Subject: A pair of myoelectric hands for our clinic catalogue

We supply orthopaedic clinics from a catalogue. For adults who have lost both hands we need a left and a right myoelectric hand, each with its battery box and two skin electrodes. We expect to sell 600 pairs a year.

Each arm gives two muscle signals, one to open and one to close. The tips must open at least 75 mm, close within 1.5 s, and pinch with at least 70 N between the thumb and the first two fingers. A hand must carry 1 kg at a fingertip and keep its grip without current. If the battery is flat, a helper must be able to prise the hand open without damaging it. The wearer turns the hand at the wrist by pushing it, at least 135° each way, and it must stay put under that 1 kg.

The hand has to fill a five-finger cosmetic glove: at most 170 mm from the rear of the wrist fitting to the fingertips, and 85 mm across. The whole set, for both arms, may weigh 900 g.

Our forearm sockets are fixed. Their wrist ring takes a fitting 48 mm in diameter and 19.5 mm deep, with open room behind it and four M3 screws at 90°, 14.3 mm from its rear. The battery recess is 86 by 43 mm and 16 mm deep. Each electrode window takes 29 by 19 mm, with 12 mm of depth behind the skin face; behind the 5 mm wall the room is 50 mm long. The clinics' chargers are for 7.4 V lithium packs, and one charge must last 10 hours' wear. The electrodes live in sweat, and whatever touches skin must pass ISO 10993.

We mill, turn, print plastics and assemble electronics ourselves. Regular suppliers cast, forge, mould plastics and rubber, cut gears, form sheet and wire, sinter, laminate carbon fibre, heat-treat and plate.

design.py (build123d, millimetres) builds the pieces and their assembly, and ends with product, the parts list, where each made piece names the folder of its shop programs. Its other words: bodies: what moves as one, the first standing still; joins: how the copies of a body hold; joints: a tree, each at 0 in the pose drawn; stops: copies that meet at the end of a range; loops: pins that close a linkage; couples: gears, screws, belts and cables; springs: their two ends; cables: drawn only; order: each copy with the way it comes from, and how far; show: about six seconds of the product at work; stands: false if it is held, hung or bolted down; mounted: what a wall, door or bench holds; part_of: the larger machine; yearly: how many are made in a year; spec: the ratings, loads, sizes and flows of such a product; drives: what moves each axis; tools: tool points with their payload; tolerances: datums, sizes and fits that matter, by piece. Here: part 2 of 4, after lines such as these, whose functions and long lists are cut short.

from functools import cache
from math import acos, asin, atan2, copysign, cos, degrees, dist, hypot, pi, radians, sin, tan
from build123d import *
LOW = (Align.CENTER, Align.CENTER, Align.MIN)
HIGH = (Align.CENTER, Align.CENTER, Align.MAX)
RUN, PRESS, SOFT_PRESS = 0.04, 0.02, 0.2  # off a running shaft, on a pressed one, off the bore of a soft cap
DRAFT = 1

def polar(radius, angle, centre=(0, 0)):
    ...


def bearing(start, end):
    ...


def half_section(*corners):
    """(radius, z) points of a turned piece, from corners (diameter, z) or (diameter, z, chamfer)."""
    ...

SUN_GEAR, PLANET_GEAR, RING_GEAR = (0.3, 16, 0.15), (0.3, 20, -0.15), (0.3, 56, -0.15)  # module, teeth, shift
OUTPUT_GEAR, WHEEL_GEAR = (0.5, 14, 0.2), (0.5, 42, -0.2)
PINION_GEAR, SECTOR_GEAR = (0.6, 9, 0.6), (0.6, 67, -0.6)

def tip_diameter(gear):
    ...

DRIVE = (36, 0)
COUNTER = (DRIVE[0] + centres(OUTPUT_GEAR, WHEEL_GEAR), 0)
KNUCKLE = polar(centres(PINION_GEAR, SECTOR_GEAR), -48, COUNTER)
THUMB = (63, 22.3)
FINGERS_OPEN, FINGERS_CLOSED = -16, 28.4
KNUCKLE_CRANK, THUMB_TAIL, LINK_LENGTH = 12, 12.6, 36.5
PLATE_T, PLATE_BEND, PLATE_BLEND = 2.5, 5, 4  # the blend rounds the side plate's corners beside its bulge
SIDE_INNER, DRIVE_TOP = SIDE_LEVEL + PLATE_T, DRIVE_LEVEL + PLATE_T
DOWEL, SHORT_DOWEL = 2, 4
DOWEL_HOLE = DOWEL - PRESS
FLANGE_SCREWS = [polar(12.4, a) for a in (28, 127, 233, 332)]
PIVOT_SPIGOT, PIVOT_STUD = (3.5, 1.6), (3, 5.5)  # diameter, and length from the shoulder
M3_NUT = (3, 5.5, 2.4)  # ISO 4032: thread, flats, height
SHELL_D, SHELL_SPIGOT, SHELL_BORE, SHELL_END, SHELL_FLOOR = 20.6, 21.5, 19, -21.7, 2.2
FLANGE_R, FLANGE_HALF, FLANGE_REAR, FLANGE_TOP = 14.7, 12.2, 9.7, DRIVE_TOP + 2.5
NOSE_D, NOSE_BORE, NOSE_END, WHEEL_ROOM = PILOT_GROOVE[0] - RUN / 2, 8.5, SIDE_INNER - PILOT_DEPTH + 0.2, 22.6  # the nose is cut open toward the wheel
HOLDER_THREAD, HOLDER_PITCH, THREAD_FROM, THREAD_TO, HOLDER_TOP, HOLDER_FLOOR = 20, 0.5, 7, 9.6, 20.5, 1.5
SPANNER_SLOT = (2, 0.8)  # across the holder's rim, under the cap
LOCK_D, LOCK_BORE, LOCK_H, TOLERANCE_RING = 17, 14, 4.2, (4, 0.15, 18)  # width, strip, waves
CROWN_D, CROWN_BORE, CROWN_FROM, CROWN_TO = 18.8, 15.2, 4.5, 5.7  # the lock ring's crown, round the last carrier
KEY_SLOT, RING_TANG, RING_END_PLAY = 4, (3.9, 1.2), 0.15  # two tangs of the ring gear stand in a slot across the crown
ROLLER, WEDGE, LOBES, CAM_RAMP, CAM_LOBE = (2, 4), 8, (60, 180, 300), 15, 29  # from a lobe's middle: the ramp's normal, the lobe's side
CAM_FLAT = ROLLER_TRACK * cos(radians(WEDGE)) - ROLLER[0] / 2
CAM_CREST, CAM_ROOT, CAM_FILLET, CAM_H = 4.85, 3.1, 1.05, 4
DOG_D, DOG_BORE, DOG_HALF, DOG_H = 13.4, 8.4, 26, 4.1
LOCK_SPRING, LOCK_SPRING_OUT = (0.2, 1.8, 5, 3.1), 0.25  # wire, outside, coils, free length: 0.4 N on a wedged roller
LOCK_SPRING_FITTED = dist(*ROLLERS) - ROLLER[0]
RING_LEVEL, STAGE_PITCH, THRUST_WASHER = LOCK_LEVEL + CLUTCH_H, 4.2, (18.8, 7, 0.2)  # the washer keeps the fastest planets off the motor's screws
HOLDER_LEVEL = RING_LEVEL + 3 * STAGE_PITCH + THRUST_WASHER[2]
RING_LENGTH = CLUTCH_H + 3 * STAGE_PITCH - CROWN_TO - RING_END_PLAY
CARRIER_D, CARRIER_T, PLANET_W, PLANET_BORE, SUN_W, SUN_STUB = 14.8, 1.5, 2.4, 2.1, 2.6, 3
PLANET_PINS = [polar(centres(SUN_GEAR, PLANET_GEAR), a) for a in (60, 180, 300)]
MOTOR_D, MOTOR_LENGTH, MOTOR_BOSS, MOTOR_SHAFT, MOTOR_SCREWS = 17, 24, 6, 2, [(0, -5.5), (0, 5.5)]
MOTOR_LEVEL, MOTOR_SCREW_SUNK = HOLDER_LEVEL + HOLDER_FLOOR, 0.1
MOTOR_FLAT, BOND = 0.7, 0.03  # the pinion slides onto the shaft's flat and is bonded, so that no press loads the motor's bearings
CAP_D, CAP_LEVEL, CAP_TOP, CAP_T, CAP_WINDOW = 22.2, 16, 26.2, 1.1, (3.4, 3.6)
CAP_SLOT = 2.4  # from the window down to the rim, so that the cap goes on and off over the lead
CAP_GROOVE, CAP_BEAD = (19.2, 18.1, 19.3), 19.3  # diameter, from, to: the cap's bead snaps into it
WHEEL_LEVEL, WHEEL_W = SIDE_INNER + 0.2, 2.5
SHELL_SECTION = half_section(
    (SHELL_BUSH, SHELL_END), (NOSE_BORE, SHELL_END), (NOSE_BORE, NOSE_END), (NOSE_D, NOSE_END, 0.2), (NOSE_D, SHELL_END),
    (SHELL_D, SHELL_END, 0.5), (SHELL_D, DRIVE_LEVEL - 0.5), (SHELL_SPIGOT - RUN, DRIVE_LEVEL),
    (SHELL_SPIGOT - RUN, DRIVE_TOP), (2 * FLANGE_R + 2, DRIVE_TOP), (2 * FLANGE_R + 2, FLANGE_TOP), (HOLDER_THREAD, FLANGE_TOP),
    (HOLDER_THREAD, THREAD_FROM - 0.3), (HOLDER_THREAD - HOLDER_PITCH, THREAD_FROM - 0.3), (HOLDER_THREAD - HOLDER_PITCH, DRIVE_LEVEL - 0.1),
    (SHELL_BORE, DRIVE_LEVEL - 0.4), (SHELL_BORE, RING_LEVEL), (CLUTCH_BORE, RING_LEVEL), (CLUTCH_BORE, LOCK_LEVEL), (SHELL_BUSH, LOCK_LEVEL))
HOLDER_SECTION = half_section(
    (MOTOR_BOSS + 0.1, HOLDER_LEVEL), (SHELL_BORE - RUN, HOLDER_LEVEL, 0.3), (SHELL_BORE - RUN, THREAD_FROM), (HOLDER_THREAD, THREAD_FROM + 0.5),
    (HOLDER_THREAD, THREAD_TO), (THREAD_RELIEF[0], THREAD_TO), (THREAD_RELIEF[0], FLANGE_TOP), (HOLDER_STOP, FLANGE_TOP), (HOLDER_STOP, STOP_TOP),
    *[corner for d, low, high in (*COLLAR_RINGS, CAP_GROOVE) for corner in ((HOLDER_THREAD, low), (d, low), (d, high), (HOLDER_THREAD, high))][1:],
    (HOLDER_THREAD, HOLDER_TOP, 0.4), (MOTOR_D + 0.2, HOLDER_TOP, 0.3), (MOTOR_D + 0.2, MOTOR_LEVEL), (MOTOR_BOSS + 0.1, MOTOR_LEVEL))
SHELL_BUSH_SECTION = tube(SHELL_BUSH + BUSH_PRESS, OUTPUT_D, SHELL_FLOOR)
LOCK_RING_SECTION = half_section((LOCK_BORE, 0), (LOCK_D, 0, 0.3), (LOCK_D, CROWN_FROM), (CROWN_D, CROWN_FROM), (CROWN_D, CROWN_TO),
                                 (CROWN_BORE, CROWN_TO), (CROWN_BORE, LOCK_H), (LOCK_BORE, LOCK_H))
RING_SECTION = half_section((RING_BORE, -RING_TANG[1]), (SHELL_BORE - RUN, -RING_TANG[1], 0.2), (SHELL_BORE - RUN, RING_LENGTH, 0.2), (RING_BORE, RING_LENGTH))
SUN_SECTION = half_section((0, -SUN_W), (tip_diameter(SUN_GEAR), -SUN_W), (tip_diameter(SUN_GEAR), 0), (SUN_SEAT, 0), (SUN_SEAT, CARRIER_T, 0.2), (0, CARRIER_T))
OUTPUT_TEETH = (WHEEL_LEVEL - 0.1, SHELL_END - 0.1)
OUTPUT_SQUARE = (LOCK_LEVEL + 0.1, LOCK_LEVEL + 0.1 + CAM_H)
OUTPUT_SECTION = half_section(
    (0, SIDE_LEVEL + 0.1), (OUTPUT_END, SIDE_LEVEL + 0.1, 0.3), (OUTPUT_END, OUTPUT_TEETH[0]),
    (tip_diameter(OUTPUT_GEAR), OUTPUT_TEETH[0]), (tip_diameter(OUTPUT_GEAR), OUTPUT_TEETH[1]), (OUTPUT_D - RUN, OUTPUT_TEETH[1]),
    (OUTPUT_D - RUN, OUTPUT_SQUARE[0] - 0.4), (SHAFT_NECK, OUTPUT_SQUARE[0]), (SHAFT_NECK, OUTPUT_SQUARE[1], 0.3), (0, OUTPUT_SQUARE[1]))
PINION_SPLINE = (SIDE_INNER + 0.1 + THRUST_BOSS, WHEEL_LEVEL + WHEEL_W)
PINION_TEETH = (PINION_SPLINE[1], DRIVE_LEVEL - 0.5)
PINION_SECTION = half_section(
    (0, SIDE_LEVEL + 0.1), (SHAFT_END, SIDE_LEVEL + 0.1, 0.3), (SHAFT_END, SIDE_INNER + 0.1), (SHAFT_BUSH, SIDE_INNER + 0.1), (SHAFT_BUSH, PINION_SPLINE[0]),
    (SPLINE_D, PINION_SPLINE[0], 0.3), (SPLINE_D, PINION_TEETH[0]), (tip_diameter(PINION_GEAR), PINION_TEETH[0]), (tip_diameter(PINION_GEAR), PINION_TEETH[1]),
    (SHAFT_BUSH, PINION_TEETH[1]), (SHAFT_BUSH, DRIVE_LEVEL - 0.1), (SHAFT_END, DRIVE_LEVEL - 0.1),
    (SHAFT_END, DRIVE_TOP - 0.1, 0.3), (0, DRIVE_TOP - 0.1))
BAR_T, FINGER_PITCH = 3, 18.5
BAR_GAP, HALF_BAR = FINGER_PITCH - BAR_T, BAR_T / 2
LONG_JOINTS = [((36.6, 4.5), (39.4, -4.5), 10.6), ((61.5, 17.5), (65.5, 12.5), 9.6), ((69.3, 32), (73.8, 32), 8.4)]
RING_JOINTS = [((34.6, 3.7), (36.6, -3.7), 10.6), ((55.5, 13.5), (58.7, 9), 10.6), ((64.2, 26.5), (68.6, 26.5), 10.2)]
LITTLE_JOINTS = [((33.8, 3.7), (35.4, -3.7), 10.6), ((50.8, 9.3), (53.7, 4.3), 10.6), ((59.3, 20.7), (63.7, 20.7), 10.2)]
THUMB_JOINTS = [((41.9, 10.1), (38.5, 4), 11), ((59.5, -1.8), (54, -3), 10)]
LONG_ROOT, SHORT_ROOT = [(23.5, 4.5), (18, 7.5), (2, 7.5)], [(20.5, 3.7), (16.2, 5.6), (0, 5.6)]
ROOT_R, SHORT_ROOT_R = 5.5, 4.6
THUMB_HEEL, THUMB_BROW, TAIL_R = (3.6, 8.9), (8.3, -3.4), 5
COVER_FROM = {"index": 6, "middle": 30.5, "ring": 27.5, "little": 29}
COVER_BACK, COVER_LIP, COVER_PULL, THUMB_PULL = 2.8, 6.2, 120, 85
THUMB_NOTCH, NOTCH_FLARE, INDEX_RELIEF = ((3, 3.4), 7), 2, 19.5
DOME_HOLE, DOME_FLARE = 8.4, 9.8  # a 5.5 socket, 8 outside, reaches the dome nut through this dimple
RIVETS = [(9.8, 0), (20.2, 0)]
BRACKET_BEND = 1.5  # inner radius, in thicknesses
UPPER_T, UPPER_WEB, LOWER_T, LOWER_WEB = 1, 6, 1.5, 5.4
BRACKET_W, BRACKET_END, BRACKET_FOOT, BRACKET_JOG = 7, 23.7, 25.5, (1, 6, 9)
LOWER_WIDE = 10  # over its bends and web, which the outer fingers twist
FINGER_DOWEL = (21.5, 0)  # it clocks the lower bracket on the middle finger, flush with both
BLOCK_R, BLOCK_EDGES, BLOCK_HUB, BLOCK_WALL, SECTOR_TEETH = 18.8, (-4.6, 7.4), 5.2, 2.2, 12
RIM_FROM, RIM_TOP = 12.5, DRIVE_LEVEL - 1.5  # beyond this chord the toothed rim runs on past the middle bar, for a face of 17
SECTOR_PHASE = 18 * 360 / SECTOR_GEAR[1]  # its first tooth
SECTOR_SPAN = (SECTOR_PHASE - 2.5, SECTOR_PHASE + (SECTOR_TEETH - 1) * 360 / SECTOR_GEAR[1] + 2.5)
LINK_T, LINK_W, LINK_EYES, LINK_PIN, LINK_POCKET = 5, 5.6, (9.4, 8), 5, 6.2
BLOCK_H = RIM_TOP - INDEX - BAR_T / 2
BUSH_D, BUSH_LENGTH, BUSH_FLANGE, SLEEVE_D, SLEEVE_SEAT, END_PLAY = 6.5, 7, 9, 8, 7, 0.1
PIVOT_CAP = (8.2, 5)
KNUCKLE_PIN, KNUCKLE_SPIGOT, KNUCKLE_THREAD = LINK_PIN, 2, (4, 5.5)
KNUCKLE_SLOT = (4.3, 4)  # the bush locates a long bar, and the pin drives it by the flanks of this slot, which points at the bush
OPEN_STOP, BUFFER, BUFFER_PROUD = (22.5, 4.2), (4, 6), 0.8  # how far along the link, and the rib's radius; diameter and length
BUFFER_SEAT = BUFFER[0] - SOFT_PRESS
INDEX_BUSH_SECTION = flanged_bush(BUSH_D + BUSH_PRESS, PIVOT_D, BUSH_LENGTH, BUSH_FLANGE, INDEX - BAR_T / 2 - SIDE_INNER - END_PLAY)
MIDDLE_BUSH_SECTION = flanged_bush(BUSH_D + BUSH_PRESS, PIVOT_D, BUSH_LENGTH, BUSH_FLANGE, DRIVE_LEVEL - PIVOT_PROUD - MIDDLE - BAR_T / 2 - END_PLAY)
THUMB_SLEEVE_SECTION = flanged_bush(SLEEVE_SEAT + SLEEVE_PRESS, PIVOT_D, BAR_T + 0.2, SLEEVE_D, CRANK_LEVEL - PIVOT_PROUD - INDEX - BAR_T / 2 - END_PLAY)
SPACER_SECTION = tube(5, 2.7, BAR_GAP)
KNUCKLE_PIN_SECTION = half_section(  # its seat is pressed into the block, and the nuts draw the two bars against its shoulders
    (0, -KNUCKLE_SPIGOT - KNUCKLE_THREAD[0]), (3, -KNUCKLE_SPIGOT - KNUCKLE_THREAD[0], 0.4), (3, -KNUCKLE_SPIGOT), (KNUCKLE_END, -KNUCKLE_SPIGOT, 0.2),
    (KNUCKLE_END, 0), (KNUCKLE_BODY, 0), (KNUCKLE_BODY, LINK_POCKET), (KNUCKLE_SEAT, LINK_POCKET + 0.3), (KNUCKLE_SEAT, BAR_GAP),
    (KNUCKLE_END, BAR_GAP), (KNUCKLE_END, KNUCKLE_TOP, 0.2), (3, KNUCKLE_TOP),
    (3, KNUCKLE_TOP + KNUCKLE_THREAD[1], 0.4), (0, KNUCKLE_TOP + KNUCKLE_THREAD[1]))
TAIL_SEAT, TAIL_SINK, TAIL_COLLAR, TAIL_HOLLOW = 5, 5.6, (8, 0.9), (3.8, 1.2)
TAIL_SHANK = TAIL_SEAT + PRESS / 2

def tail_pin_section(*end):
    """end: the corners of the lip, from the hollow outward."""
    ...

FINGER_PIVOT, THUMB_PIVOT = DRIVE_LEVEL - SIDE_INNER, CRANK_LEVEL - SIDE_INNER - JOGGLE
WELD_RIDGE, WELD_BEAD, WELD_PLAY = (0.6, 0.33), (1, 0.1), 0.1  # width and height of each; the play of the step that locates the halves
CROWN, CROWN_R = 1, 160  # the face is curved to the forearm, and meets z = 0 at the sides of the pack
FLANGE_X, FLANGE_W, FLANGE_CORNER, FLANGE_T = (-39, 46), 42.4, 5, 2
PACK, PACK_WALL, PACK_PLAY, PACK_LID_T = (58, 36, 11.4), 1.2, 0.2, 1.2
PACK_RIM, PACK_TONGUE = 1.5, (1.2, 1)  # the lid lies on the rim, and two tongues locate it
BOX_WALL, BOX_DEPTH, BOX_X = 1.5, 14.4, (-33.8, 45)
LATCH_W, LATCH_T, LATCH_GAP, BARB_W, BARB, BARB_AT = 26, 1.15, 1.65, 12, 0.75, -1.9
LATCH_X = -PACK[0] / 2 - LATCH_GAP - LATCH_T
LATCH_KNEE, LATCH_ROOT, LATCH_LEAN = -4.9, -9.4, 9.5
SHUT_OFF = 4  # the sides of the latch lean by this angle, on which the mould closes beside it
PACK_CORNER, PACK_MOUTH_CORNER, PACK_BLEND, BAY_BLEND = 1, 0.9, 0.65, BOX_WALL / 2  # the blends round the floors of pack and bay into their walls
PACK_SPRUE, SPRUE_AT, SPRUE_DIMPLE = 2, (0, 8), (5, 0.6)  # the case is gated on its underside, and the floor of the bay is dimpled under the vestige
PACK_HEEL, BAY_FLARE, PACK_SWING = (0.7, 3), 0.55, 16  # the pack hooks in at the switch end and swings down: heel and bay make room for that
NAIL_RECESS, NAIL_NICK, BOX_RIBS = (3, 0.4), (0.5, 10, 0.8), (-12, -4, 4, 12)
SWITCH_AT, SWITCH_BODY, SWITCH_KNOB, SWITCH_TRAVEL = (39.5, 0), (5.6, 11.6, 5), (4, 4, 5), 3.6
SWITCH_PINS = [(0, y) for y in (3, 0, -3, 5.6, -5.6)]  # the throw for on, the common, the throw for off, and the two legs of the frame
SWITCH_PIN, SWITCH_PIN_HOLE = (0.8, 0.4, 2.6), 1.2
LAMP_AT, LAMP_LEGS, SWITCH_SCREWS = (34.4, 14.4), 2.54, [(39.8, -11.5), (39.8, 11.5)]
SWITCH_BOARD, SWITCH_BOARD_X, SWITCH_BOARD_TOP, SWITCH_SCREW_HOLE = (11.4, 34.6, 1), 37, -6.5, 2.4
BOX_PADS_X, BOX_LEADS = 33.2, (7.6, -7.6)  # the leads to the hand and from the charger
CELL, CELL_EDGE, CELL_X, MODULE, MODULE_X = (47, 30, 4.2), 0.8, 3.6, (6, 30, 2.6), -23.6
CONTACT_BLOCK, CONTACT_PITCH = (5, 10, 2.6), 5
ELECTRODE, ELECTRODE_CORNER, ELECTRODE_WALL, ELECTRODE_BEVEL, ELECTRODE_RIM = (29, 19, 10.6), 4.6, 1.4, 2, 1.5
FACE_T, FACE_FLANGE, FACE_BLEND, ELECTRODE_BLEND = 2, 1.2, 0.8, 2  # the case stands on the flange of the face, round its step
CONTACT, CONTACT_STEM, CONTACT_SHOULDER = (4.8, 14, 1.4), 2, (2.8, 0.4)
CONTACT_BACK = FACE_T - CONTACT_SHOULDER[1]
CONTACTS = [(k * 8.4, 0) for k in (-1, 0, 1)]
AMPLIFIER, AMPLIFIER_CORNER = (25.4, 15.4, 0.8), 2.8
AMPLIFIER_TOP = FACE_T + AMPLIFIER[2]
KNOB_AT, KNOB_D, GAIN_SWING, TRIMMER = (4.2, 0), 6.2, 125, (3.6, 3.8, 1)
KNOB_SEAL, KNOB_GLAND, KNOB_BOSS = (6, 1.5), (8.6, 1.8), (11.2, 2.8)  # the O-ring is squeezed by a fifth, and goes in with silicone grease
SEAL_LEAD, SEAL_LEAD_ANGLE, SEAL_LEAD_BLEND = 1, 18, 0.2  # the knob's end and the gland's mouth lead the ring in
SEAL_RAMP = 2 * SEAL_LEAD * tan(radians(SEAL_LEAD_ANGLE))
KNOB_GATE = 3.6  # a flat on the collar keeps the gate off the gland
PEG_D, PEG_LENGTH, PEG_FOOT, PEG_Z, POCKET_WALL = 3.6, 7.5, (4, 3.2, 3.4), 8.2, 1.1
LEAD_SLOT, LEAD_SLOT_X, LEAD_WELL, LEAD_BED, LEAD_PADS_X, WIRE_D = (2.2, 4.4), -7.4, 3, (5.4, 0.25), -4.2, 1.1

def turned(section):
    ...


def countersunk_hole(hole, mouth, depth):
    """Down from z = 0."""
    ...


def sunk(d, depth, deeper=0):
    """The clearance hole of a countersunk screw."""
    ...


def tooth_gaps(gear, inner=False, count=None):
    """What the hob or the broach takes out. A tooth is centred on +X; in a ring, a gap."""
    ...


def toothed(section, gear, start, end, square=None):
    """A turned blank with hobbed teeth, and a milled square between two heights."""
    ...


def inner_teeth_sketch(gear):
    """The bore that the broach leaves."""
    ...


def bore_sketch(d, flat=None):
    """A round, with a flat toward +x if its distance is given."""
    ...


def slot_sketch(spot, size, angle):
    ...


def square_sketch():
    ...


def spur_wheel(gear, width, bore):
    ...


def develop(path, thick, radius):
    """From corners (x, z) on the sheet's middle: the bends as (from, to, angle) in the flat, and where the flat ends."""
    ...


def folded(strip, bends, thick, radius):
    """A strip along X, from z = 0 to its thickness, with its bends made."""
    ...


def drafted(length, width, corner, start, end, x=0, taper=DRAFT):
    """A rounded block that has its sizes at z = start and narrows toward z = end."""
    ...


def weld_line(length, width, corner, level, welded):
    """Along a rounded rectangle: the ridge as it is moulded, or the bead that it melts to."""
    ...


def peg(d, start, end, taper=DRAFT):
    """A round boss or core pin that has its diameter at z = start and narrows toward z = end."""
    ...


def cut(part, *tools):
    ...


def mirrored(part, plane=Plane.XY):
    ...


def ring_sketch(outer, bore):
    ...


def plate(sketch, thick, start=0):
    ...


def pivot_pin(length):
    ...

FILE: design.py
def make_finger_pivot():
    return pivot_pin(FINGER_PIVOT)


def make_thumb_pivot():
    return pivot_pin(THUMB_PIVOT)


def make_pivot_cap():
    """It is stretched over the pivot's nut."""
    radius, height = PIVOT_CAP[0] / 2, PIVOT_CAP[1]
    with BuildPart() as cap:
        with BuildSketch(Plane.XZ):
            with BuildLine():
                Polyline((0.6, height), (0, height), (0, 0), (radius, 0), (radius - 0.05, 1.6))
                ThreePointArc((radius - 0.05, 1.6), (radius * 0.72, height - 1.05), (0.6, height))
            make_face()
        revolve(axis=Axis.Z)
        with BuildSketch():
            RegularPolygon((M3_NUT[1] - SOFT_PRESS) / 2, 6, major_radius=False)
        extrude(amount=M3_NUT[2], mode=Mode.SUBTRACT)
        Cylinder(PIVOT_STUD[0] / 2 + 0.2, PIVOT_STUD[1] - PLATE_T + 0.2, align=LOW, mode=Mode.SUBTRACT)
    return cap.part


# ================================================================ drive
def flange_sketch():
    with BuildSketch() as flange:
        Circle(FLANGE_R)
        with Locations((-FLANGE_REAR, 0)):
            Rectangle(2 * FLANGE_R, 2 * FLANGE_HALF, align=(Align.MIN, Align.CENTER), mode=Mode.INTERSECT)
            RectangleRounded(FLANGE_REAR + 2, 2 * FLANGE_HALF, 1, align=(Align.MIN, Align.CENTER))
        Circle(SHELL_SPIGOT / 2 + 0.2)
    return flange.sketch


def make_drive_shell():
    outline, sink = flange_sketch(), sunk(1.6, FLANGE_TOP - DRIVE_TOP)
    with BuildPart() as shell:
        add(turned(SHELL_SECTION))
        with BuildSketch(Plane.XY.offset(DRIVE_TOP)):
            Circle(2 * FLANGE_R)
            add(outline, mode=Mode.SUBTRACT)
        extrude(amount=FLANGE_TOP - DRIVE_TOP, mode=Mode.SUBTRACT)
        for spot in FLANGE_SCREWS:
            add(Pos(*spot, FLANGE_TOP) * sink, mode=Mode.SUBTRACT)
        with Locations((COUNTER[0] - DRIVE[0], 0, SHELL_END)):
            Cylinder(WHEEL_ROOM / 2, SHELL_END - NOSE_END, align=HIGH, mode=Mode.SUBTRACT)
    return shell.part


def make_motor_holder():
    sink = Rot(180, 0, 0) * sunk(1.6, HOLDER_FLOOR, MOTOR_SCREW_SUNK)
    with BuildPart() as holder:
        add(turned(HOLDER_SECTION))
        for spot in MOTOR_SCREWS:
            add(Pos(*spot, HOLDER_LEVEL) * sink, mode=Mode.SUBTRACT)
        with Locations((0, 0, HOLDER_TOP)):
            Box(2 * HOLDER_THREAD, *SPANNER_SLOT, align=HIGH, mode=Mode.SUBTRACT)
    return holder.part


def cap_window():
    """The way out for the motor lead, in the cap's top edge, and the slot that joins it to the rim."""
    height, x = CAP_TOP - CAP_LEVEL, -CAP_D / 2 + 0.5
    return [drafted(5, CAP_WINDOW[0], 0.8, height + 1, height - CAP_WINDOW[1], x, 3), drafted(5, CAP_SLOT, 0.3, height, -1, x, 0)]


def make_motor_cap():
    height, grip, bore = CAP_TOP - CAP_LEVEL, HOLDER_TOP - CAP_LEVEL, HOLDER_THREAD + 0.1
    low, high = (level - CAP_LEVEL for level in CAP_GROOVE[1:])
    section = half_section((0, height - CAP_T), (HOLDER_THREAD - 0.6, height - CAP_T), (HOLDER_THREAD - 0.5, grip), (bore, grip - 0.3), (bore, high + 0.1),
                           (CAP_BEAD, high - 0.4), (CAP_BEAD, high - 0.6), (bore, low - 0.1), (bore + 0.1, 0), (CAP_D, 0), (CAP_D - 0.36, height), (0, height))
    window = cap_window()
    with BuildPart() as cap:
        add(turned(section))
        fillet(cap.edges().group_by(Axis.Z)[-1], 1)
        add(window, mode=Mode.SUBTRACT)
    return cap.part


def make_shell_bush():
    return turned(SHELL_BUSH_SECTION)


def make_lock_ring():
    with BuildPart() as ring:
        add(turned(LOCK_RING_SECTION))
        with Locations((0, 0, LOCK_H)):
            Box(2 * CROWN_D, KEY_SLOT, CROWN_TO - LOCK_H, align=LOW, mode=Mode.SUBTRACT)
    return ring.part


def sector_sketch(inner, outer, half):
    """Three sectors of a ring, between the lobes."""
    with BuildSketch() as sector:
        with BuildLine():
            ThreePointArc(*(polar(outer, a) for a in (-half, 0, half)))
            ThreePointArc(*(polar(inner, a) for a in (-half, 0, half)))
            for a in (-half, half):
                Line(polar(inner, a), polar(outer, a))
        make_face()
    with BuildSketch() as sectors:
        with PolarLocations(0, len(LOBES)):
            add(sector.sketch)
    return sectors.sketch


def cam_sketch(stock=0):
    """Three lobes: two ramps, and a crest between them that clears the spring. stock is left on the ramps."""
    notches = sector_sketch(CAM_ROOT, LOCK_BORE / 2, LOBES[0] - CAM_LOBE)
    with BuildSketch() as cam:
        RegularPolygon(CAM_FLAT + stock, 180 // CAM_RAMP, major_radius=False)
        RegularPolygon(CAM_CREST, len(LOBES), major_radius=False, mode=Mode.INTERSECT)
        add(notches, mode=Mode.SUBTRACT)
        fillet([v for v in cam.vertices() if abs(hypot(v.X, v.Y) - CAM_ROOT) < 1e-6], CAM_FILLET)
    return cam.sketch


def make_lock_cam():
    outline, square = cam_sketch(), square_sketch()
    with BuildPart() as cam:
        with BuildSketch():
            add(outline)
            add(square, mode=Mode.SUBTRACT)
        extrude(amount=CAM_H)
    return cam.part


def make_lock_spring():
    wire, outer = LOCK_SPRING[:2]
    return plate(ring_sketch(outer, outer - 2 * wire), LOCK_SPRING_FITTED)


def make_ring_gear():
    teeth, (width, high) = inner_teeth_sketch(RING_GEAR), RING_TANG
    with BuildPart() as ring:
        add(turned(RING_SECTION))
        with BuildSketch():
            Circle(SHELL_BORE)
            Rectangle(2 * SHELL_BORE, width, mode=Mode.SUBTRACT)
        extrude(amount=-high, mode=Mode.SUBTRACT)
        with BuildSketch(Plane.XY.offset(-high)):
            add(teeth)
        extrude(amount=high + RING_LENGTH, mode=Mode.SUBTRACT)
    return ring.part


def make_planet():
    return spur_wheel(PLANET_GEAR, PLANET_W, bore_sketch(PLANET_BORE))


def pinion_bore():
    return bore_sketch(MOTOR_SHAFT + BOND, MOTOR_FLAT + BOND / 2)


def make_motor_pinion():
    return spur_wheel(SUN_GEAR, PLANET_W, pinion_bore())


def make_thrust_washer():
    return plate(ring_sketch(*THRUST_WASHER[:2]), THRUST_WASHER[2])


def make_sun():
    return toothed(SUN_SECTION, SUN_GEAR, -SUN_W, 0)


def carrier_sketch(bore):
    with BuildSketch() as carrier:
        Circle(CARRIER_D / 2)
        with Locations(*PLANET_PINS):
            Circle(DOWEL_HOLE / 2, mode=Mode.SUBTRACT)
        if bore:
            Circle(bore / 2, mode=Mode.SUBTRACT)
    return carrier.sketch


def make_carrier():
    return plate(carrier_sketch(SUN_STUB), CARRIER_T)


def dog_sketch():
    """Three dogs with radial faces, square to the rollers' track and flat against the sides of the lobes."""
    return sector_sketch(DOG_BORE / 2, DOG_D / 2, DOG_HALF)


def make_lock_carrier():
    disc, dogs = plate(carrier_sketch(0), CARRIER_T), plate(dog_sketch(), DOG_H, -DOG_H)
    with BuildPart() as carrier:
        add(disc)
        add(dogs)
    return carrier.part


def make_output_pinion():
    return toothed(OUTPUT_SECTION, OUTPUT_GEAR, *OUTPUT_TEETH, OUTPUT_SQUARE)


def make_pinion_shaft():
    return toothed(PINION_SECTION, PINION_GEAR, PINION_SPLINE[0], PINION_TEETH[1])


def make_wheel():
    return spur_wheel(WHEEL_GEAR, WHEEL_W, inner_teeth_sketch(PINION_GEAR))


# ================================================================ digits
def bar_sketch(joints, root, radius):
    """A finger bar's outline, without its holes."""
    open_edge, wrapped_edge = [j[0] for j in joints], [j[1] for j in joints]
    heel = (0, -radius)
    with BuildSketch() as bar:
        with BuildLine():
            Polyline(heel, *wrapped_edge, *open_edge[::-1], *root)
            ThreePointArc(root[-1], (-radius, 0), heel)
        make_face()
    return bar.sketch


def thumb_sketch():
    (knee, crook, _), (nail, pad, _) = THUMB_JOINTS
    with BuildSketch() as bar:
        with BuildLine():
            Polyline((-THUMB_TAIL, -TAIL_R), (0, -ROOT_R), THUMB_BROW, crook, pad, nail, knee, THUMB_HEEL, (-THUMB_TAIL, TAIL_R))
            ThreePointArc((-THUMB_TAIL, TAIL_R), (-THUMB_TAIL - TAIL_R, 0), (-THUMB_TAIL, -TAIL_R))
        make_face()
    return bar.sketch


LONG_HOLES, LONG_SLOT = [((0, 0), BUSH_D), (FINGER_DOWEL, DOWEL_HOLE)], ((KNUCKLE_CRANK, 0), KNUCKLE_SLOT, 0)
SHORT_HOLES = [((0, 0), 2.7), *[(spot, 2.1) for spot in RIVETS]]
THUMB_HOLES = [((0, 0), SLEEVE_SEAT), ((-THUMB_TAIL, 0), TAIL_SEAT)]
LINK_HOLES = [((0, 0), LINK_PIN), ((LINK_LENGTH, 0), KNUCKLE_PIN)]
BLOCK_HOLES = [((0, 0), BUSH_D), ((KNUCKLE_CRANK, 0), KNUCKLE_PIN)]


def bar(outline, holes, thick=BAR_T):
    with BuildPart() as part:
        with BuildSketch():
            add(outline)
            for spot, d in holes:
                with Locations(spot):
                    Circle(d / 2, mode=Mode.SUBTRACT)
        extrude(amount=thick / 2, both=True)
    return part.part


def make_long_finger_bar():
    return cut(bar(bar_sketch(LONG_JOINTS, LONG_ROOT, ROOT_R), LONG_HOLES), plate(slot_sketch(*LONG_SLOT), BAR_T, -HALF_BAR))


def make_ring_finger_bar():
    return bar(bar_sketch(RING_JOINTS, SHORT_ROOT, SHORT_ROOT_R), SHORT_HOLES)


def make_little_finger_bar():
    return bar(bar_sketch(LITTLE_JOINTS, SHORT_ROOT, SHORT_ROOT_R), SHORT_HOLES)


def make_thumb_bar():
    """Countersunk on both faces, so that it serves either hand."""
    sink = Pos(0, 0, BAR_T / 2) * countersunk_hole(TAIL_SEAT, TAIL_SINK, BAR_T / 2)
    return cut(bar(thumb_sketch(), THUMB_HOLES), *[Pos(-THUMB_TAIL, 0) * Rot(a, 0, 0) * sink for a in (0, 180)])


def link_sketch():
    with BuildSketch() as link:
        SlotCenterPoint((LINK_LENGTH / 2, 0), (0, 0), LINK_W)
        for (spot, _), eye in zip(LINK_HOLES, LINK_EYES):
            with Locations(spot):
                Circle(eye / 2)
        fillet([v for v in link.vertices() if abs(abs(v.Y) - LINK_W / 2) < 1e-6], 3)
    return link.sketch


def make_link():
    return bar(link_sketch(), LINK_HOLES, LINK_T)


def station(joints, radius, x, top, width):
    """A section across the straight part of a finger."""
    end, bottom = joints[0][1]
    return (x, top), (x, (bottom + radius) * x / end - radius), width


def cover_stations(joints, radius, start):
    """The section at a finger cover's open end, and those at the knuckles and the tip."""
    (_, top), _, width = joints[0]
    return [station(joints, radius, start, top, width), *joints]


INDEX_STATIONS = [*[station(LONG_JOINTS, ROOT_R, *s, 11) for s in ((COVER_FROM["index"], LONG_ROOT[1][1]), *LONG_ROOT[1::-1])], *LONG_JOINTS]
MIDDLE_STATIONS = cover_stations(LONG_JOINTS, ROOT_R, COVER_FROM["middle"])
RING_STATIONS = cover_stations(RING_JOINTS, SHORT_ROOT_R, COVER_FROM["ring"])
LITTLE_STATIONS = cover_stations(LITTLE_JOINTS, SHORT_ROOT_R, COVER_FROM["little"])
THUMB_STATIONS = [(THUMB_HEEL, THUMB_BROW, 12), *THUMB_JOINTS]


def cover_slot(stations, pull, reach=40):
    """The slot for the bar: a blade that thickens toward its way out."""
    edge = [Vector(s[1]) for s in stations]
    edge = [edge[0] + (edge[0] - edge[1]).normalized() * 4, *edge[1:-1], edge[-1] + (edge[-1] - edge[-2]).normalized() * 8]
    way = Vector(polar(1, pull))
    deepest = min(p.dot(way) for p in edge)
    thin, thick = BAR_T / 2 + 0.03, BAR_T / 2 + 0.03 + 2 * reach * tan(radians(0.55))
    with BuildPart() as blade:
        with BuildSketch():
            Polygon(*[p - way * 0.05 for p in edge], edge[-1] + way * reach, edge[0] + way * reach, align=None)
        extrude(amount=BAR_T, both=True)
        with BuildSketch(Plane(way * (deepest - 0.1), x_dir=way, z_dir=way.cross(Axis.Z.direction))):
            Polygon((0, -thin), (2 * reach, -thick), (2 * reach, thick), (0, thin), align=None)
        extrude(amount=150, both=True, mode=Mode.INTERSECT)
    return blade.part

def cover_body(stations):
    """A digit cover before it is slotted: narrow lips, a broad round back, mitred knuckles and a blunt tip."""
    (a, b, width), (c, d, _) = stations[-1], stations[-2]
    a, b = Vector(a), Vector(b)
    along = (a + b - Vector(c) - Vector(d)).normalized()
    rows = [(*s, COVER_BACK) for s in stations[:-1]] + [(a - along, b - along, width, COVER_BACK), (a, b, width - 1, COVER_BACK - 0.6)]
    with BuildPart() as body:
        for lips, crown, wide, back in rows:
            lips, span = Vector(lips), Vector(crown) - Vector(lips)
            side = [(0, COVER_LIP / 2), (span.length / 2, (COVER_LIP + 1.3 * wide) / 4.6), (span.length - 0.2, wide / 2), (span.length + 0.65 * back, 0.37 * wide)]
            with BuildSketch(Plane(lips, x_dir=span, z_dir=span.cross(Axis.Z.direction))):
                with BuildLine():
                    Spline(*side, (span.length + back, 0), *[(h, -w) for h, w in side[::-1]])
                    Polyline(side[0], (-0.4, 0), (0, -COVER_LIP / 2))
                make_face()
        loft(ruled=True)
        for (lips, crown, *_), inward in ((rows[0], Vector(rows[1][0]) - Vector(rows[0][0])), (rows[-1], along * -1)):
            square = (Vector(crown) - Vector(lips)).cross(Axis.Z.direction).normalized()
            square *= 1 if square.dot(inward) > 0 else -1
            for lean in (-0.035, 0.035):
                with Locations(Plane((Vector(lips) + Vector(crown)) / 2 + square * 0.02, x_dir=Vector(crown) - Vector(lips), z_dir=square + (0, 0, lean))):
                    Box(30, 16, 2, align=HIGH, mode=Mode.SUBTRACT)
    return body.part


def digit_cover(stations, pull, *cuts):
    return cut(cover_body(stations), cover_slot(stations, pull), *cuts)


def index_cuts():
    """Room for the dome nut outside and for the sector block inside."""
    dimple = turned(half_section((0, -8), (DOME_FLARE + 0.2, -8), (DOME_FLARE, -5), (DOME_HOLE + 0.1, -HALF_BAR - 1), (DOME_HOLE, 0), (0, 0)))
    return [Pos(KNUCKLE_CRANK, 0) * dimple, drafted(2 * INDEX_RELIEF, 40, 2, 8, BAR_T / 2 - 0.1)]


def thumb_cuts():
    """The notch round the pivot; its rim rolls over toward both sides."""
    spot, radius = THUMB_NOTCH
    with BuildPart() as notch:
        with BuildSketch(Plane.XZ):
            with BuildLine():
                for way in (-1, 1):
                    rim = (radius + NOTCH_FLARE, 6.5 * way)
                    Polyline((0, 0), (0, rim[1]), rim)
                    TangentArc((radius + 0.1, 2.5 * way), rim, tangent=(0.1, 2.5 * way))
                    Line((radius + 0.1, 2.5 * way), (radius, 0))
            make_face()
        revolve(axis=Axis.Z)
    return [Pos(*spot) * notch.part]


@cache
def make_left_index_finger_cover():
    return digit_cover(INDEX_STATIONS, COVER_PULL, *index_cuts())


def make_right_index_finger_cover():
    return mirrored(make_left_index_finger_cover())


def make_middle_finger_cover():
    return digit_cover(MIDDLE_STATIONS, COVER_PULL)


def make_ring_finger_cover():
    return digit_cover(RING_STATIONS, COVER_PULL)


def make_little_finger_cover():
    return digit_cover(LITTLE_STATIONS, COVER_PULL)


def make_thumb_cover():
    return digit_cover(THUMB_STATIONS, THUMB_PULL, *thumb_cuts())


# The brackets run along -x from the pivot, and stand on z = 0.
UPPER_RISE, LOWER_RISE = BAR_GAP - UPPER_T, BAR_GAP - LOWER_T
UPPER_BRACKET = [(-BRACKET_END, 0), (-UPPER_WEB, 0), (-UPPER_WEB, UPPER_RISE), (-BRACKET_END, UPPER_RISE)]
LOWER_BRACKET = [(-BRACKET_FOOT, 0), (-LOWER_WEB - BRACKET_JOG[0], 0), (-LOWER_WEB - BRACKET_JOG[0], BRACKET_JOG[1]),
                 (-LOWER_WEB, BRACKET_JOG[2]), (-LOWER_WEB, LOWER_RISE), (-BRACKET_END, LOWER_RISE)]
UPPER_BRACKET_HOLES = [(-x, z, 2.1) for x, _ in RIVETS for z in (0, UPPER_RISE)]
LOWER_BRACKET_HOLES = [(-KNUCKLE_CRANK, 0, 3.1), (-FINGER_DOWEL[0], 0, DOWEL + 0.1), *[(-x, LOWER_RISE, 2.1) for x, _ in RIVETS]]


def bracket_blank(path, thick, wide=BRACKET_W):
    """A strip with round ends, that has the width wide over its bends."""
    bends, end = develop(path, thick, BRACKET_BEND * thick)
    half = BRACKET_W / 2
    side = [(path[0][0] + half, half), (bends[0][0] - thick, wide / 2), (bends[-1][1] + thick, wide / 2), (end - half, half)]
    with BuildSketch() as strip:
        Polygon(*[(x, -y) for x, y in side], *side[::-1], align=None)
        with Locations((side[0][0], 0), (side[-1][0], 0)):
            Circle(half)
    return strip.sketch, bends


def bracket(path, holes, thick, wide=BRACKET_W):
    strip = folded(*bracket_blank(path, thick, wide), thick, BRACKET_BEND * thick)
    with BuildPart() as part:
        add(strip)
        for x, z, d in holes:
            with Locations((x, 0, z)):
                Cylinder(d / 2, thick, align=LOW, mode=Mode.SUBTRACT)
    return part.part


def make_upper_bracket():
    return bracket(UPPER_BRACKET, UPPER_BRACKET_HOLES, UPPER_T)


def make_lower_bracket():
    return bracket(LOWER_BRACKET, LOWER_BRACKET_HOLES, LOWER_T, LOWER_WIDE)


def linkage(fingers):
    """For an angle of the fingers: the knuckle pin, the thumb's tail pin and the thumb's angle."""
    pin = polar(KNUCKLE_CRANK, fingers, KNUCKLE)
    far = dist(pin, THUMB)
    tail = bearing(THUMB, pin) - degrees(acos((far**2 + THUMB_TAIL**2 - LINK_LENGTH**2) / (2 * far * THUMB_TAIL)))
    return pin, polar(THUMB_TAIL, tail, THUMB), tail + 180


def beside_link(gap):
    """A spot of the block at this distance from the link's edge, when the hand is open."""
    way = bearing(*linkage(FINGERS_OPEN)[:2]) - FINGERS_OPEN
    return polar(LINK_W / 2 + gap, way + 90, polar(OPEN_STOP[0], way, (KNUCKLE_CRANK, 0)))


BUFFER_AT = beside_link(BUFFER[0] / 2)


def stop_rib():
    """The hub, and the rib whose round end holds the buffer."""
    radius, hub = OPEN_STOP[1], BLOCK_HUB - 0.2
    end = beside_link(BUFFER_PROUD + radius)
    sides = [bearing((0, 0), end) + k * degrees(acos((hub - radius) / hypot(*end))) for k in (-1, 1)]
    with BuildSketch() as rib:
        Circle(hub)
        Polygon(polar(hub, sides[0]), *[polar(radius, a, end) for a in sides], polar(hub, sides[1]), align=None)
        with Locations(end):
            Circle(radius)
    return rib.sketch


def block_sketches():
    """The block's outline with the sector's blank, and the hub, rib and wall that stand beside the link."""
    rib = stop_rib()
    tip, (low, high) = tip_diameter(SECTOR_GEAR) / 2, BLOCK_EDGES
    nose = [((BLOCK_R**2 - y**2) ** 0.5, y) for y in (low, 0, high)]
    first, last = (polar(tip, a) for a in SECTOR_SPAN)
    rear = polar(BLOCK_HUB, 235)
    with BuildSketch() as body:
        with BuildLine():
            ThreePointArc(*nose)
            Line(nose[2], (9, high))
            RadiusArc((9, high), polar(tip - 3, SECTOR_SPAN[0] - 2), 11)
            Line(polar(tip - 3, SECTOR_SPAN[0] - 2), first)
            RadiusArc(first, last, -tip)
            Polyline(last, polar(tip - 3, SECTOR_SPAN[1] + 2), rear)
            RadiusArc(rear, (0, -BLOCK_HUB), -BLOCK_HUB)
            Line((0, -BLOCK_HUB), nose[0])
        make_face()
    with BuildSketch() as stands:
        add(body.sketch)
        with Locations((BLOCK_R, 0)):
            Rectangle(BLOCK_R / 2, 2 * BLOCK_R, mode=Mode.INTERSECT)
        Circle(BLOCK_R - BLOCK_WALL, mode=Mode.SUBTRACT)
        add(rib)
    return body.sketch, stands.sketch


def rim_sketch():
    """The part of the block that stands beside the middle bar."""
    body, middle = block_sketches()[0], sum(SECTOR_SPAN) / 2
    with BuildSketch() as rim:
        add(body)
        with Locations(polar(RIM_FROM + BLOCK_R / 2, middle)):
            Rectangle(BLOCK_R, 2 * BLOCK_R, rotation=middle, mode=Mode.INTERSECT)
    return rim.sketch


@cache
def make_left_sector_block():
    (body, stands), rim = block_sketches(), rim_sketch()
    gaps = Rot(0, 0, SECTOR_PHASE - 360 / SECTOR_GEAR[1]) * tooth_gaps(SECTOR_GEAR, count=SECTOR_TEETH + 1)
    with BuildPart() as block:
        add(plate(stands, LINK_POCKET))
        add(plate(body, BAR_GAP - LINK_POCKET, LINK_POCKET))
        add(plate(rim, BLOCK_H - BAR_GAP, BAR_GAP))
        add(plate(gaps, BLOCK_H - LINK_POCKET, LINK_POCKET), mode=Mode.SUBTRACT)
        for spot, d in BLOCK_HOLES:
            with Locations(spot):
                Hole(d / 2)
        with Locations(BUFFER_AT):
            Cylinder(BUFFER_SEAT / 2, BUFFER[1], align=LOW, mode=Mode.SUBTRACT)
    return block.part


def make_right_sector_block():
    return mirrored(make_left_sector_block())


def make_index_bush():
    return turned(INDEX_BUSH_SECTION)


def make_middle_bush():
    return turned(MIDDLE_BUSH_SECTION)


def make_thumb_sleeve():
    return turned(THUMB_SLEEVE_SECTION)


def make_finger_spacer():
    return turned(SPACER_SECTION)


def make_knuckle_pin():
    return turned(KNUCKLE_PIN_SECTION)


def make_tail_pin():
    flare = TAIL_SINK - TAIL_SHANK
    return turned(tail_pin_section((TAIL_HOLLOW[0], flare - BAR_T), (TAIL_HOLLOW[0] + 2 * flare, -BAR_T), (TAIL_SINK, -BAR_T), (TAIL_SHANK, flare / 2 - BAR_T)))


# ================================================================ battery box
BAY = (PACK[0] + 2 * PACK_PLAY, PACK[1] + 2 * PACK_PLAY, PACK[2])
BOX_FLOOR, BOX_TOP = -PACK[2] - BOX_WALL, CROWN + 0.1
BOX_W = BAY[1] + 2 * BOX_WALL


def span(x0, x1, width, corner, start, end, taper=DRAFT):
    return drafted(x1 - x0, width, corner, start, end, (x0 + x1) / 2, taper)


def tub(blend, *sections):
    """Down through sections (z, x from, x to, width, corner) to a floor, whose edges the blend rounds."""
    with BuildPart() as part:
        for z, x0, x1, width, corner in sections:
            with BuildSketch(Plane.XY.offset(z)), Locations(((x0 + x1) / 2, 0)):
                RectangleRounded(x1 - x0, width, corner)
        loft(ruled=True)
        if blend:
            fillet(part.faces().sort_by(Axis.Z)[0].edges(), blend)
    return part.part


def drawn_in(z, start=BOX_TOP, angle=DRAFT):
    """How far a drafted wall has come in at this height."""
    return (start - z) * tan(radians(angle))


def under_face(depth=0):
    """All that lies behind the curved face, from a depth on."""
    with BuildPart() as space:
        with BuildSketch(Plane.YZ):
            with Locations((0, CROWN - CROWN_R)):
                Circle(CROWN_R - depth)
            Rectangle(2 * FLANGE_W, 4 * BOX_DEPTH, mode=Mode.INTERSECT)
        extrude(amount=2 * FLANGE_X[1], both=True)
    return space.part


def sprue_dimple(level, more=0):
    return Pos(*SPRUE_AT) * peg(SPRUE_DIMPLE[0] + more, level, level - SPRUE_DIMPLE[1], 45)


def box_front_rooms():
    """The pack's bay, the latch's bay, and the recesses for a fingernail and for the pack's gate."""
    floor, end, latch_end, latch_bay = -BAY[2], BAY[0] / 2, LATCH_X - PACK_PLAY, LATCH_W + 2 * PACK_PLAY
    less = drawn_in(floor)
    return [tub(BAY_BLEND, (BOX_TOP, -end - BAY_FLARE, end, BAY[1], PACK_CORNER), (floor, less - end, end - less, BAY[1] - 2 * less, PACK_CORNER)),
            tub(BAY_BLEND, (BOX_TOP, latch_end, 0, latch_bay, 0.6), (floor, latch_end + less, 0, latch_bay - 2 * less, PACK_CORNER)),
            span(LATCH_X - NAIL_RECESS[0], 0, latch_bay, 0.6, BOX_TOP, -NAIL_RECESS[1]), sprue_dimple(floor)]


def box_catches():
    """Windows in the bay's end walls, open to the rear, whose top edges hold the pack's barbs."""
    return [span(x - 2.7, x + 2.7, BARB_W + 2.4, 0.9, -BOX_DEPTH - 1, BARB_AT + 0.1, 3)
            for x in (LATCH_X - PACK_PLAY - 1.5, BAY[0] / 2 + 1.5)]


def box_pilots():
    return [Pos(*spot) * peg(1.75, SWITCH_BOARD_TOP, SWITCH_BOARD_TOP + 6.1, 0.5) for spot in SWITCH_SCREWS]


def make_battery_frame():
    length, middle = FLANGE_X[1] - FLANGE_X[0], sum(FLANGE_X) / 2
    face, switch_room = under_face(), span(BAY[0] / 2 + BOX_WALL - 0.3, BOX_X[1] - BOX_WALL - 0.25, BAY[1] - 0.5, 1.3, BOX_FLOOR, 0) & under_face(FLANGE_T)
    with BuildPart() as frame:
        add(drafted(length, FLANGE_W, FLANGE_CORNER, -FLANGE_T, BOX_TOP, middle, 3))
        add(face, mode=Mode.INTERSECT)
        fillet(frame.faces().sort_by(Axis.Z)[-1].edges(), 0.8)
        add(span(-BAY[0] / 2 - BOX_WALL, BOX_X[1], BOX_W, 2.5, -FLANGE_T, -BOX_DEPTH))
        add(span(BOX_X[0], 0, LATCH_W + 2 * (PACK_PLAY + BOX_WALL), 2, -FLANGE_T, BOX_FLOOR))
        for y in BOX_RIBS:
            add(Pos(0, y) * span(FLANGE_X[0] + 0.6, BOX_X[0] + 1, 1.4, 0.5, -FLANGE_T, -FLANGE_T - 6))
        add(span(-BAY[0] / 2 + 0.2, BOX_X[1] - BOX_WALL - 0.2, BAY[1] - 0.4, 1.4, -BOX_DEPTH, BOX_FLOOR), mode=Mode.SUBTRACT)
        add(switch_room, mode=Mode.SUBTRACT)
        add(sprue_dimple(BOX_FLOOR, BOX_WALL))
        for spot in SWITCH_SCREWS:
            add(Pos(*spot) * peg(4.6, -FLANGE_T / 2, SWITCH_BOARD_TOP))
        for room in box_front_rooms() + box_catches() + box_pilots():
            add(room, mode=Mode.SUBTRACT)
        with BuildSketch(Plane.XY.offset(BOX_TOP)):
            with Locations(SWITCH_AT):
                RectangleRounded(SWITCH_KNOB[0] + 0.6, SWITCH_KNOB[1] + SWITCH_TRAVEL + 0.6, 0.4)
            with Locations(LAMP_AT):
                Circle(1.65)
        extrude(amount=-FLANGE_T - BOX_TOP, mode=Mode.SUBTRACT)
        with Locations((MODULE_X, 0, BOX_FLOOR)):
            Box(CONTACT_BLOCK[0] + 0.1, CONTACT_BLOCK[1] + 0.1, BOX_WALL, align=LOW, mode=Mode.SUBTRACT)
        for y in BOX_LEADS:
            add(Pos(0, y) * span(BOX_X[1] - 3, BOX_X[1] + 1, 3, 0.4, -BOX_DEPTH - 1, -BOX_DEPTH + 3.2, 3), mode=Mode.SUBTRACT)
    return frame.part


PACK_FLOOR = -PACK[2] + PACK_WALL
PACK_MOUTH, PACK_SEAM = (PACK[0] - 2 * PACK_RIM, PACK[1] - 2 * PACK_RIM), -PACK_LID_T - WELD_BEAD[1]


def leaning(z):
    """How far the latch leans toward the pack below its knee."""
    return (LATCH_KNEE - z) * tan(radians(LATCH_LEAN))


def across_pack(*corners, root=0):
    """An outline in x and z, drawn through the pack's width; root rounds its lowest corners."""
    with BuildPart() as part:
        with BuildSketch(Plane.XZ) as outline:
            Polygon(*corners, align=None)
            if root:
                fillet(outline.vertices().group_by(Axis.Y)[0], root)
        extrude(amount=PACK[1], both=True)
    return part.part


def latch_block():
    """The latch before the gap parts it from the case."""
    return tub(0, *[(z, LATCH_X + drawn_in(z), 0, LATCH_W - 2 * drawn_in(z, angle=SHUT_OFF), 0.3) for z in (BOX_TOP, -PACK[2])])


def pack_rooms():
    """The room of the cells, and the gap behind the latch."""
    inner = LATCH_X + LATCH_T - 0.05
    gap = across_pack((inner - 0.06, BOX_TOP), (inner, LATCH_KNEE), (inner + leaning(LATCH_ROOT), LATCH_ROOT), (-PACK[0] / 2, LATCH_ROOT), (0.1 - PACK[0] / 2, BOX_TOP), root=0.35)
    end, width = PACK_MOUTH[0] / 2, PACK_MOUTH[1]
    room = [(z, less - end, end - less, width - 2 * less, PACK_MOUTH_CORNER) for z in (PACK_SEAM, PACK_FLOOR) for less in [drawn_in(z, PACK_SEAM)]]
    return [tub(PACK_BLEND, *room), gap & latch_block()]


def pack_body():
    """Its corners grow rounder toward the floor, whose edge follows the blend inside; the heel is cut back at the latch's end."""
    blend, bottom = PACK_BLEND + PACK_WALL, -PACK[2]
    rows = [(PACK_SEAM, 0, PACK_CORNER), (bottom + PACK_HEEL[1], 0, blend), (bottom, PACK_HEEL[0], blend + 0.3)]
    return tub(blend, *[(z, heel + drawn_in(z) - PACK[0] / 2, PACK[0] / 2 - drawn_in(z), PACK[1] - 2 * drawn_in(z), corner) for z, heel, corner in rows])


def make_pack_case(welded=True):
    face, body, bottom, knee = under_face(), pack_body(), -PACK[2], LATCH_X + 0.1
    lean = across_pack((knee - 1, LATCH_KNEE), (knee, LATCH_KNEE), (knee + leaning(bottom), bottom), (knee - 1, bottom))
    latch = cut(latch_block(), lean)
    with BuildPart() as case:
        add(body)
        add(latch)
        add(face, mode=Mode.INTERSECT)
        for x, way in ((LATCH_X, -1), (PACK[0] / 2, 1)):
            with BuildSketch(Plane.XZ):
                Polygon((x - way * 0.4, BARB_AT), (x + way * BARB, BARB_AT), (x + way * (BARB - 0.02), BARB_AT - 0.5), (x - way * 0.4, BARB_AT - 3.4), align=None)
            extrude(amount=BARB_W / 2, both=True)
        with Locations((-LATCH_GAP / 2 - PACK[0] / 2, 0, PACK_SEAM)):
            Box(2 * PACK[0], 2 * PACK[1], PACK[2], align=(Align.MIN, Align.CENTER, Align.MIN), mode=Mode.SUBTRACT)
        for room in pack_rooms():
            add(room, mode=Mode.SUBTRACT)
        add(weld_line(PACK[0] - PACK_RIM, PACK[1] - PACK_RIM, 0.8, PACK_SEAM, welded))
        with Locations(*[(MODULE_X, k * CONTACT_PITCH / 2, -PACK[2]) for k in (-1, 1)]):
            Cylinder(1.5, PACK_WALL, align=LOW, mode=Mode.SUBTRACT)
    return case.part


def make_pack_lid():
    """It has the nick for a fingernail beside the latch."""
    length, width = (size - 2 * WELD_PLAY for size in PACK_MOUTH)
    face, tongues = under_face(), drafted(length, width, PACK_MOUTH_CORNER - WELD_PLAY, -PACK_LID_T, -PACK_LID_T - PACK_TONGUE[1])
    hollow = drafted(length, width - 2 * PACK_TONGUE[0], 0.6, -PACK_LID_T, BOX_TOP) & under_face(PACK_LID_T)
    between = drafted(PACK[0], width - 2 * PACK_TONGUE[0], 0.6, -PACK_LID_T, -PACK[2] / 2, taper=-DRAFT)
    with BuildPart() as lid:
        add(drafted(PACK[0] - 0.1, PACK[1] - 0.1, PACK_CORNER, -PACK_LID_T, BOX_TOP))
        add(face, mode=Mode.INTERSECT)
        add(hollow, mode=Mode.SUBTRACT)
        add(cut(tongues, between))
        add(span(-PACK[0] / 2 - 1, NAIL_NICK[0] - PACK[0] / 2, NAIL_NICK[1], 0.3, BOX_TOP, CROWN - NAIL_NICK[2]), mode=Mode.SUBTRACT)
    return lid.part


def from_switch_board(spot):
    return spot[0] - SWITCH_BOARD_X, spot[1]


def make_switch_board():
    with BuildPart() as board:
        with BuildSketch():
            RectangleRounded(*SWITCH_BOARD[:2], 1)
            with Locations(*map(from_switch_board, SWITCH_SCREWS)):
                Circle(SWITCH_SCREW_HOLE / 2, mode=Mode.SUBTRACT)
            with Locations(from_switch_board(LAMP_AT)), GridLocations(LAMP_LEGS, 0, 2, 1):
                Circle(0.45, mode=Mode.SUBTRACT)
            with Locations(from_switch_board(SWITCH_AT)), Locations(*SWITCH_PINS):
                Circle(SWITCH_PIN_HOLE / 2, mode=Mode.SUBTRACT)
        extrude(amount=SWITCH_BOARD[2])
    return board.part


# ================================================================ electrode
ELECTRODE_SEAM, ELECTRODE_CEILING = FACE_FLANGE + WELD_BEAD[1], ELECTRODE[2] - ELECTRODE_WALL


def bevelled(inset, start, end):
    """The electrode's shape, inset by a wall."""
    length, width, height = ELECTRODE
    shoulder = height - ELECTRODE_BEVEL - 0.4 * inset
    with BuildPart() as body:
        for z, more in ((start, 0), (shoulder, (shoulder - start) * tan(radians(2))), (end, ELECTRODE_BEVEL + 0.3 - 0.6 * inset)):
            with BuildSketch(Plane.XY.offset(z)):
                RectangleRounded(length - 2 * (inset + more), width - 2 * (inset + more), ELECTRODE_CORNER - inset - 0.6 * more)
        loft(ruled=True)
        rims = body.edges().filter_by(Plane.XY).group_by(Axis.Z)
        fillet(rims[1] + rims[2], ELECTRODE_BLEND - inset)
    return body.part


def electrode_room():
    return bevelled(ELECTRODE_RIM, ELECTRODE_SEAM, ELECTRODE_CEILING)


def electrode_outline(inset):
    return ELECTRODE[0] - 2 * inset, ELECTRODE[1] - 2 * inset, ELECTRODE_CORNER - inset


def peg_pockets():
    return [Rot(0, 0, a) * span(ELECTRODE[0] / 2 - PEG_FOOT[0] - 0.2, ELECTRODE[0] / 2 + 1, PEG_FOOT[1] + 0.3, 0.3, ELECTRODE[2] + 1, PEG_Z - PEG_FOOT[2] / 2)
            for a in (0, 180)]


def electrode_bosses():
    """Under the ceiling: walls round the pegs' pockets, the gland of the knob and the well of the lead."""
    top, inner = ELECTRODE_CEILING + 0.1, ELECTRODE[0] / 2 - PEG_FOOT[0] - 0.2 - POCKET_WALL
    wall = span(inner, ELECTRODE[0] / 2 - 1.2, PEG_FOOT[1] + 0.3 + 2 * POCKET_WALL, 0.3, top, PEG_Z - PEG_FOOT[2] / 2 - POCKET_WALL)
    return [wall, Rot(0, 0, 180) * wall, Pos(*KNOB_AT) * peg(KNOB_BOSS[0], top, ELECTRODE_CEILING - KNOB_BOSS[1]),
            drafted(*(size + 2 * POCKET_WALL for size in LEAD_SLOT), 1, top, ELECTRODE[2] - LEAD_WELL, LEAD_SLOT_X)]


def make_electrode_case():
    with BuildPart() as case:
        add(bevelled(0, ELECTRODE_SEAM, ELECTRODE[2]))
        add(electrode_room(), mode=Mode.SUBTRACT)
        for boss in electrode_bosses():
            add(boss)
        for pocket in peg_pockets():
            add(pocket, mode=Mode.SUBTRACT)
        with Locations((*KNOB_AT, ELECTRODE_CEILING)):
            Cylinder(KNOB_D / 2 + 0.1, ELECTRODE_WALL, align=LOW, mode=Mode.SUBTRACT)
            Cylinder(KNOB_GLAND[0] / 2, KNOB_BOSS[1], align=HIGH, mode=Mode.SUBTRACT)
        with Locations((*KNOB_AT, ELECTRODE_CEILING - KNOB_BOSS[1])):
            Cone((KNOB_GLAND[0] + SEAL_RAMP) / 2, KNOB_GLAND[0] / 2, SEAL_LEAD, align=LOW, mode=Mode.SUBTRACT)
        with BuildSketch(Plane.XY.offset(ELECTRODE[2])), Locations((LEAD_SLOT_X, 0)):
            RectangleRounded(*LEAD_SLOT, 0.6)
        extrude(amount=-LEAD_WELL, mode=Mode.SUBTRACT)
        add(span(LEAD_SLOT_X, LEAD_SLOT_X + LEAD_BED[0], LEAD_SLOT[1] - 0.2, 0.3, ELECTRODE[2], ELECTRODE[2] - LEAD_BED[1]), mode=Mode.SUBTRACT)
    return case.part


def make_electrode_face(welded=True):
    with BuildPart() as face:
        add(drafted(*electrode_outline(0), FACE_FLANGE, 0))
        fillet(face.edges().group_by(Axis.Z)[0], FACE_BLEND)
        add(drafted(*electrode_outline(ELECTRODE_RIM + WELD_PLAY), FACE_FLANGE, FACE_T, taper=2))
        add(weld_line(*electrode_outline(ELECTRODE_RIM / 2), FACE_FLANGE, welded))
        with BuildSketch():
            with Locations(*CONTACTS):
                SlotOverall(CONTACT[1] + 0.15, CONTACT[0] + 0.15, rotation=90)
        extrude(amount=FACE_T, mode=Mode.SUBTRACT)
    return face.part


def make_contact():
    with BuildPart() as contact:
        with BuildSketch():
            SlotOverall(CONTACT[1], CONTACT[0], rotation=90)
        extrude(amount=-CONTACT[2] - CONTACT_BACK, taper=DRAFT)
        fillet(contact.edges().group_by(Axis.Z)[0], CONTACT[2] - 0.1)
        add(peg(CONTACT_SHOULDER[0], 0, CONTACT_SHOULDER[1]))
        add(peg(CONTACT_STEM, CONTACT_SHOULDER[1], AMPLIFIER_TOP + 0.7 - CONTACT_BACK))
    return contact.part


def make_amplifier_board():
    with BuildPart() as board:
        with BuildSketch():
            RectangleRounded(*AMPLIFIER[:2], AMPLIFIER_CORNER)
            with Locations(*CONTACTS):
                Circle(CONTACT_STEM / 2 + 0.1, mode=Mode.SUBTRACT)
        extrude(amount=AMPLIFIER[2])
    return board.part


KNOB_FOOT, KNOB_COLLAR = AMPLIFIER_TOP + TRIMMER[2] + 0.2, ELECTRODE_CEILING - KNOB_GLAND[1]


def make_gain_knob():
    """Its blade turns the trimmer, and its collar carries the O-ring and keeps it in the case."""
    with BuildPart() as knob:
        add(peg(KNOB_D, KNOB_COLLAR, ELECTRODE[2] - SEAL_LEAD, 0))
        add(peg(KNOB_D, ELECTRODE[2] - SEAL_LEAD, ELECTRODE[2], SEAL_LEAD_ANGLE))
        fillet(knob.edges().filter_by(GeomType.CIRCLE).sort_by(Axis.Z)[-2:], SEAL_LEAD_BLEND)
        add(peg(KNOB_GLAND[0] - 0.3, KNOB_COLLAR, KNOB_COLLAR - 1))
        with Locations((KNOB_GATE + 1, 0, KNOB_COLLAR)):
            Box(2, KNOB_D, 1, align=HIGH, mode=Mode.SUBTRACT)
        add(peg(2.8, KNOB_COLLAR - 1, KNOB_FOOT + 0.7))
        add(drafted(2.1, 0.8, 0.1, KNOB_FOOT + 0.7, KNOB_FOOT))
        add(drafted(4.4, 0.9, 0.2, ELECTRODE[2], ELECTRODE[2] - 1), mode=Mode.SUBTRACT)
    return knob.part


def make_electrode_peg():
    with BuildPart() as part:
        with BuildSketch(Plane.YZ.offset(0.3)):
            Circle(PEG_D / 2)
        extrude(amount=PEG_LENGTH - 0.3)
        fillet(part.edges().group_by(Axis.X)[-1], 0.4)
        with BuildSketch(Plane.XZ):
            top = PEG_FOOT[2] / 2
            Polygon((-PEG_FOOT[0], -top), (0.3, -top), (0.3, top), (-1.2, top), (-2.3, top + 0.6), (-PEG_FOOT[0], top + 0.6), align=None)
        extrude(amount=PEG_FOOT[1] / 2, both=True)
    return part.part


# ================================================================ bought parts
def cross_recess(top, across):
    with BuildPart() as recess:
        with Locations((0, 0, top)):
            Box(across, across / 4.5, across, align=HIGH)
            Box(across / 4.5, across, across, align=HIGH)
            Cone(across / 8, across / 2, across * 0.45, align=HIGH, mode=Mode.INTERSECT)
    return recess.part


def pan_screw(d, length):
    head, high = {2: (4, 1.6), 2.2: (4.2, 1.8), 2.5: (5, 2.1), 3: (5.6, 2.4)}[d]
    point = 0.8 * d if d == 2.2 else 0.12 * d
    recess = cross_recess(high, 0.58 * head)
    with BuildPart() as screw:
        with BuildSketch(Plane.XZ):
            with BuildLine():
                Polyline((0.29 * head, high), (0, high), (0, -length), (max(d / 2 - point, 0.2), -length), (d / 2, point - length), (d / 2, 0), (head / 2, 0), (head / 2, 0.42 * high))
                RadiusArc((head / 2, 0.42 * high), (0.29 * head, high), -0.75 * high)
            make_face()
        revolve(axis=Axis.Z)
        add(recess, mode=Mode.SUBTRACT)
    return screw.part
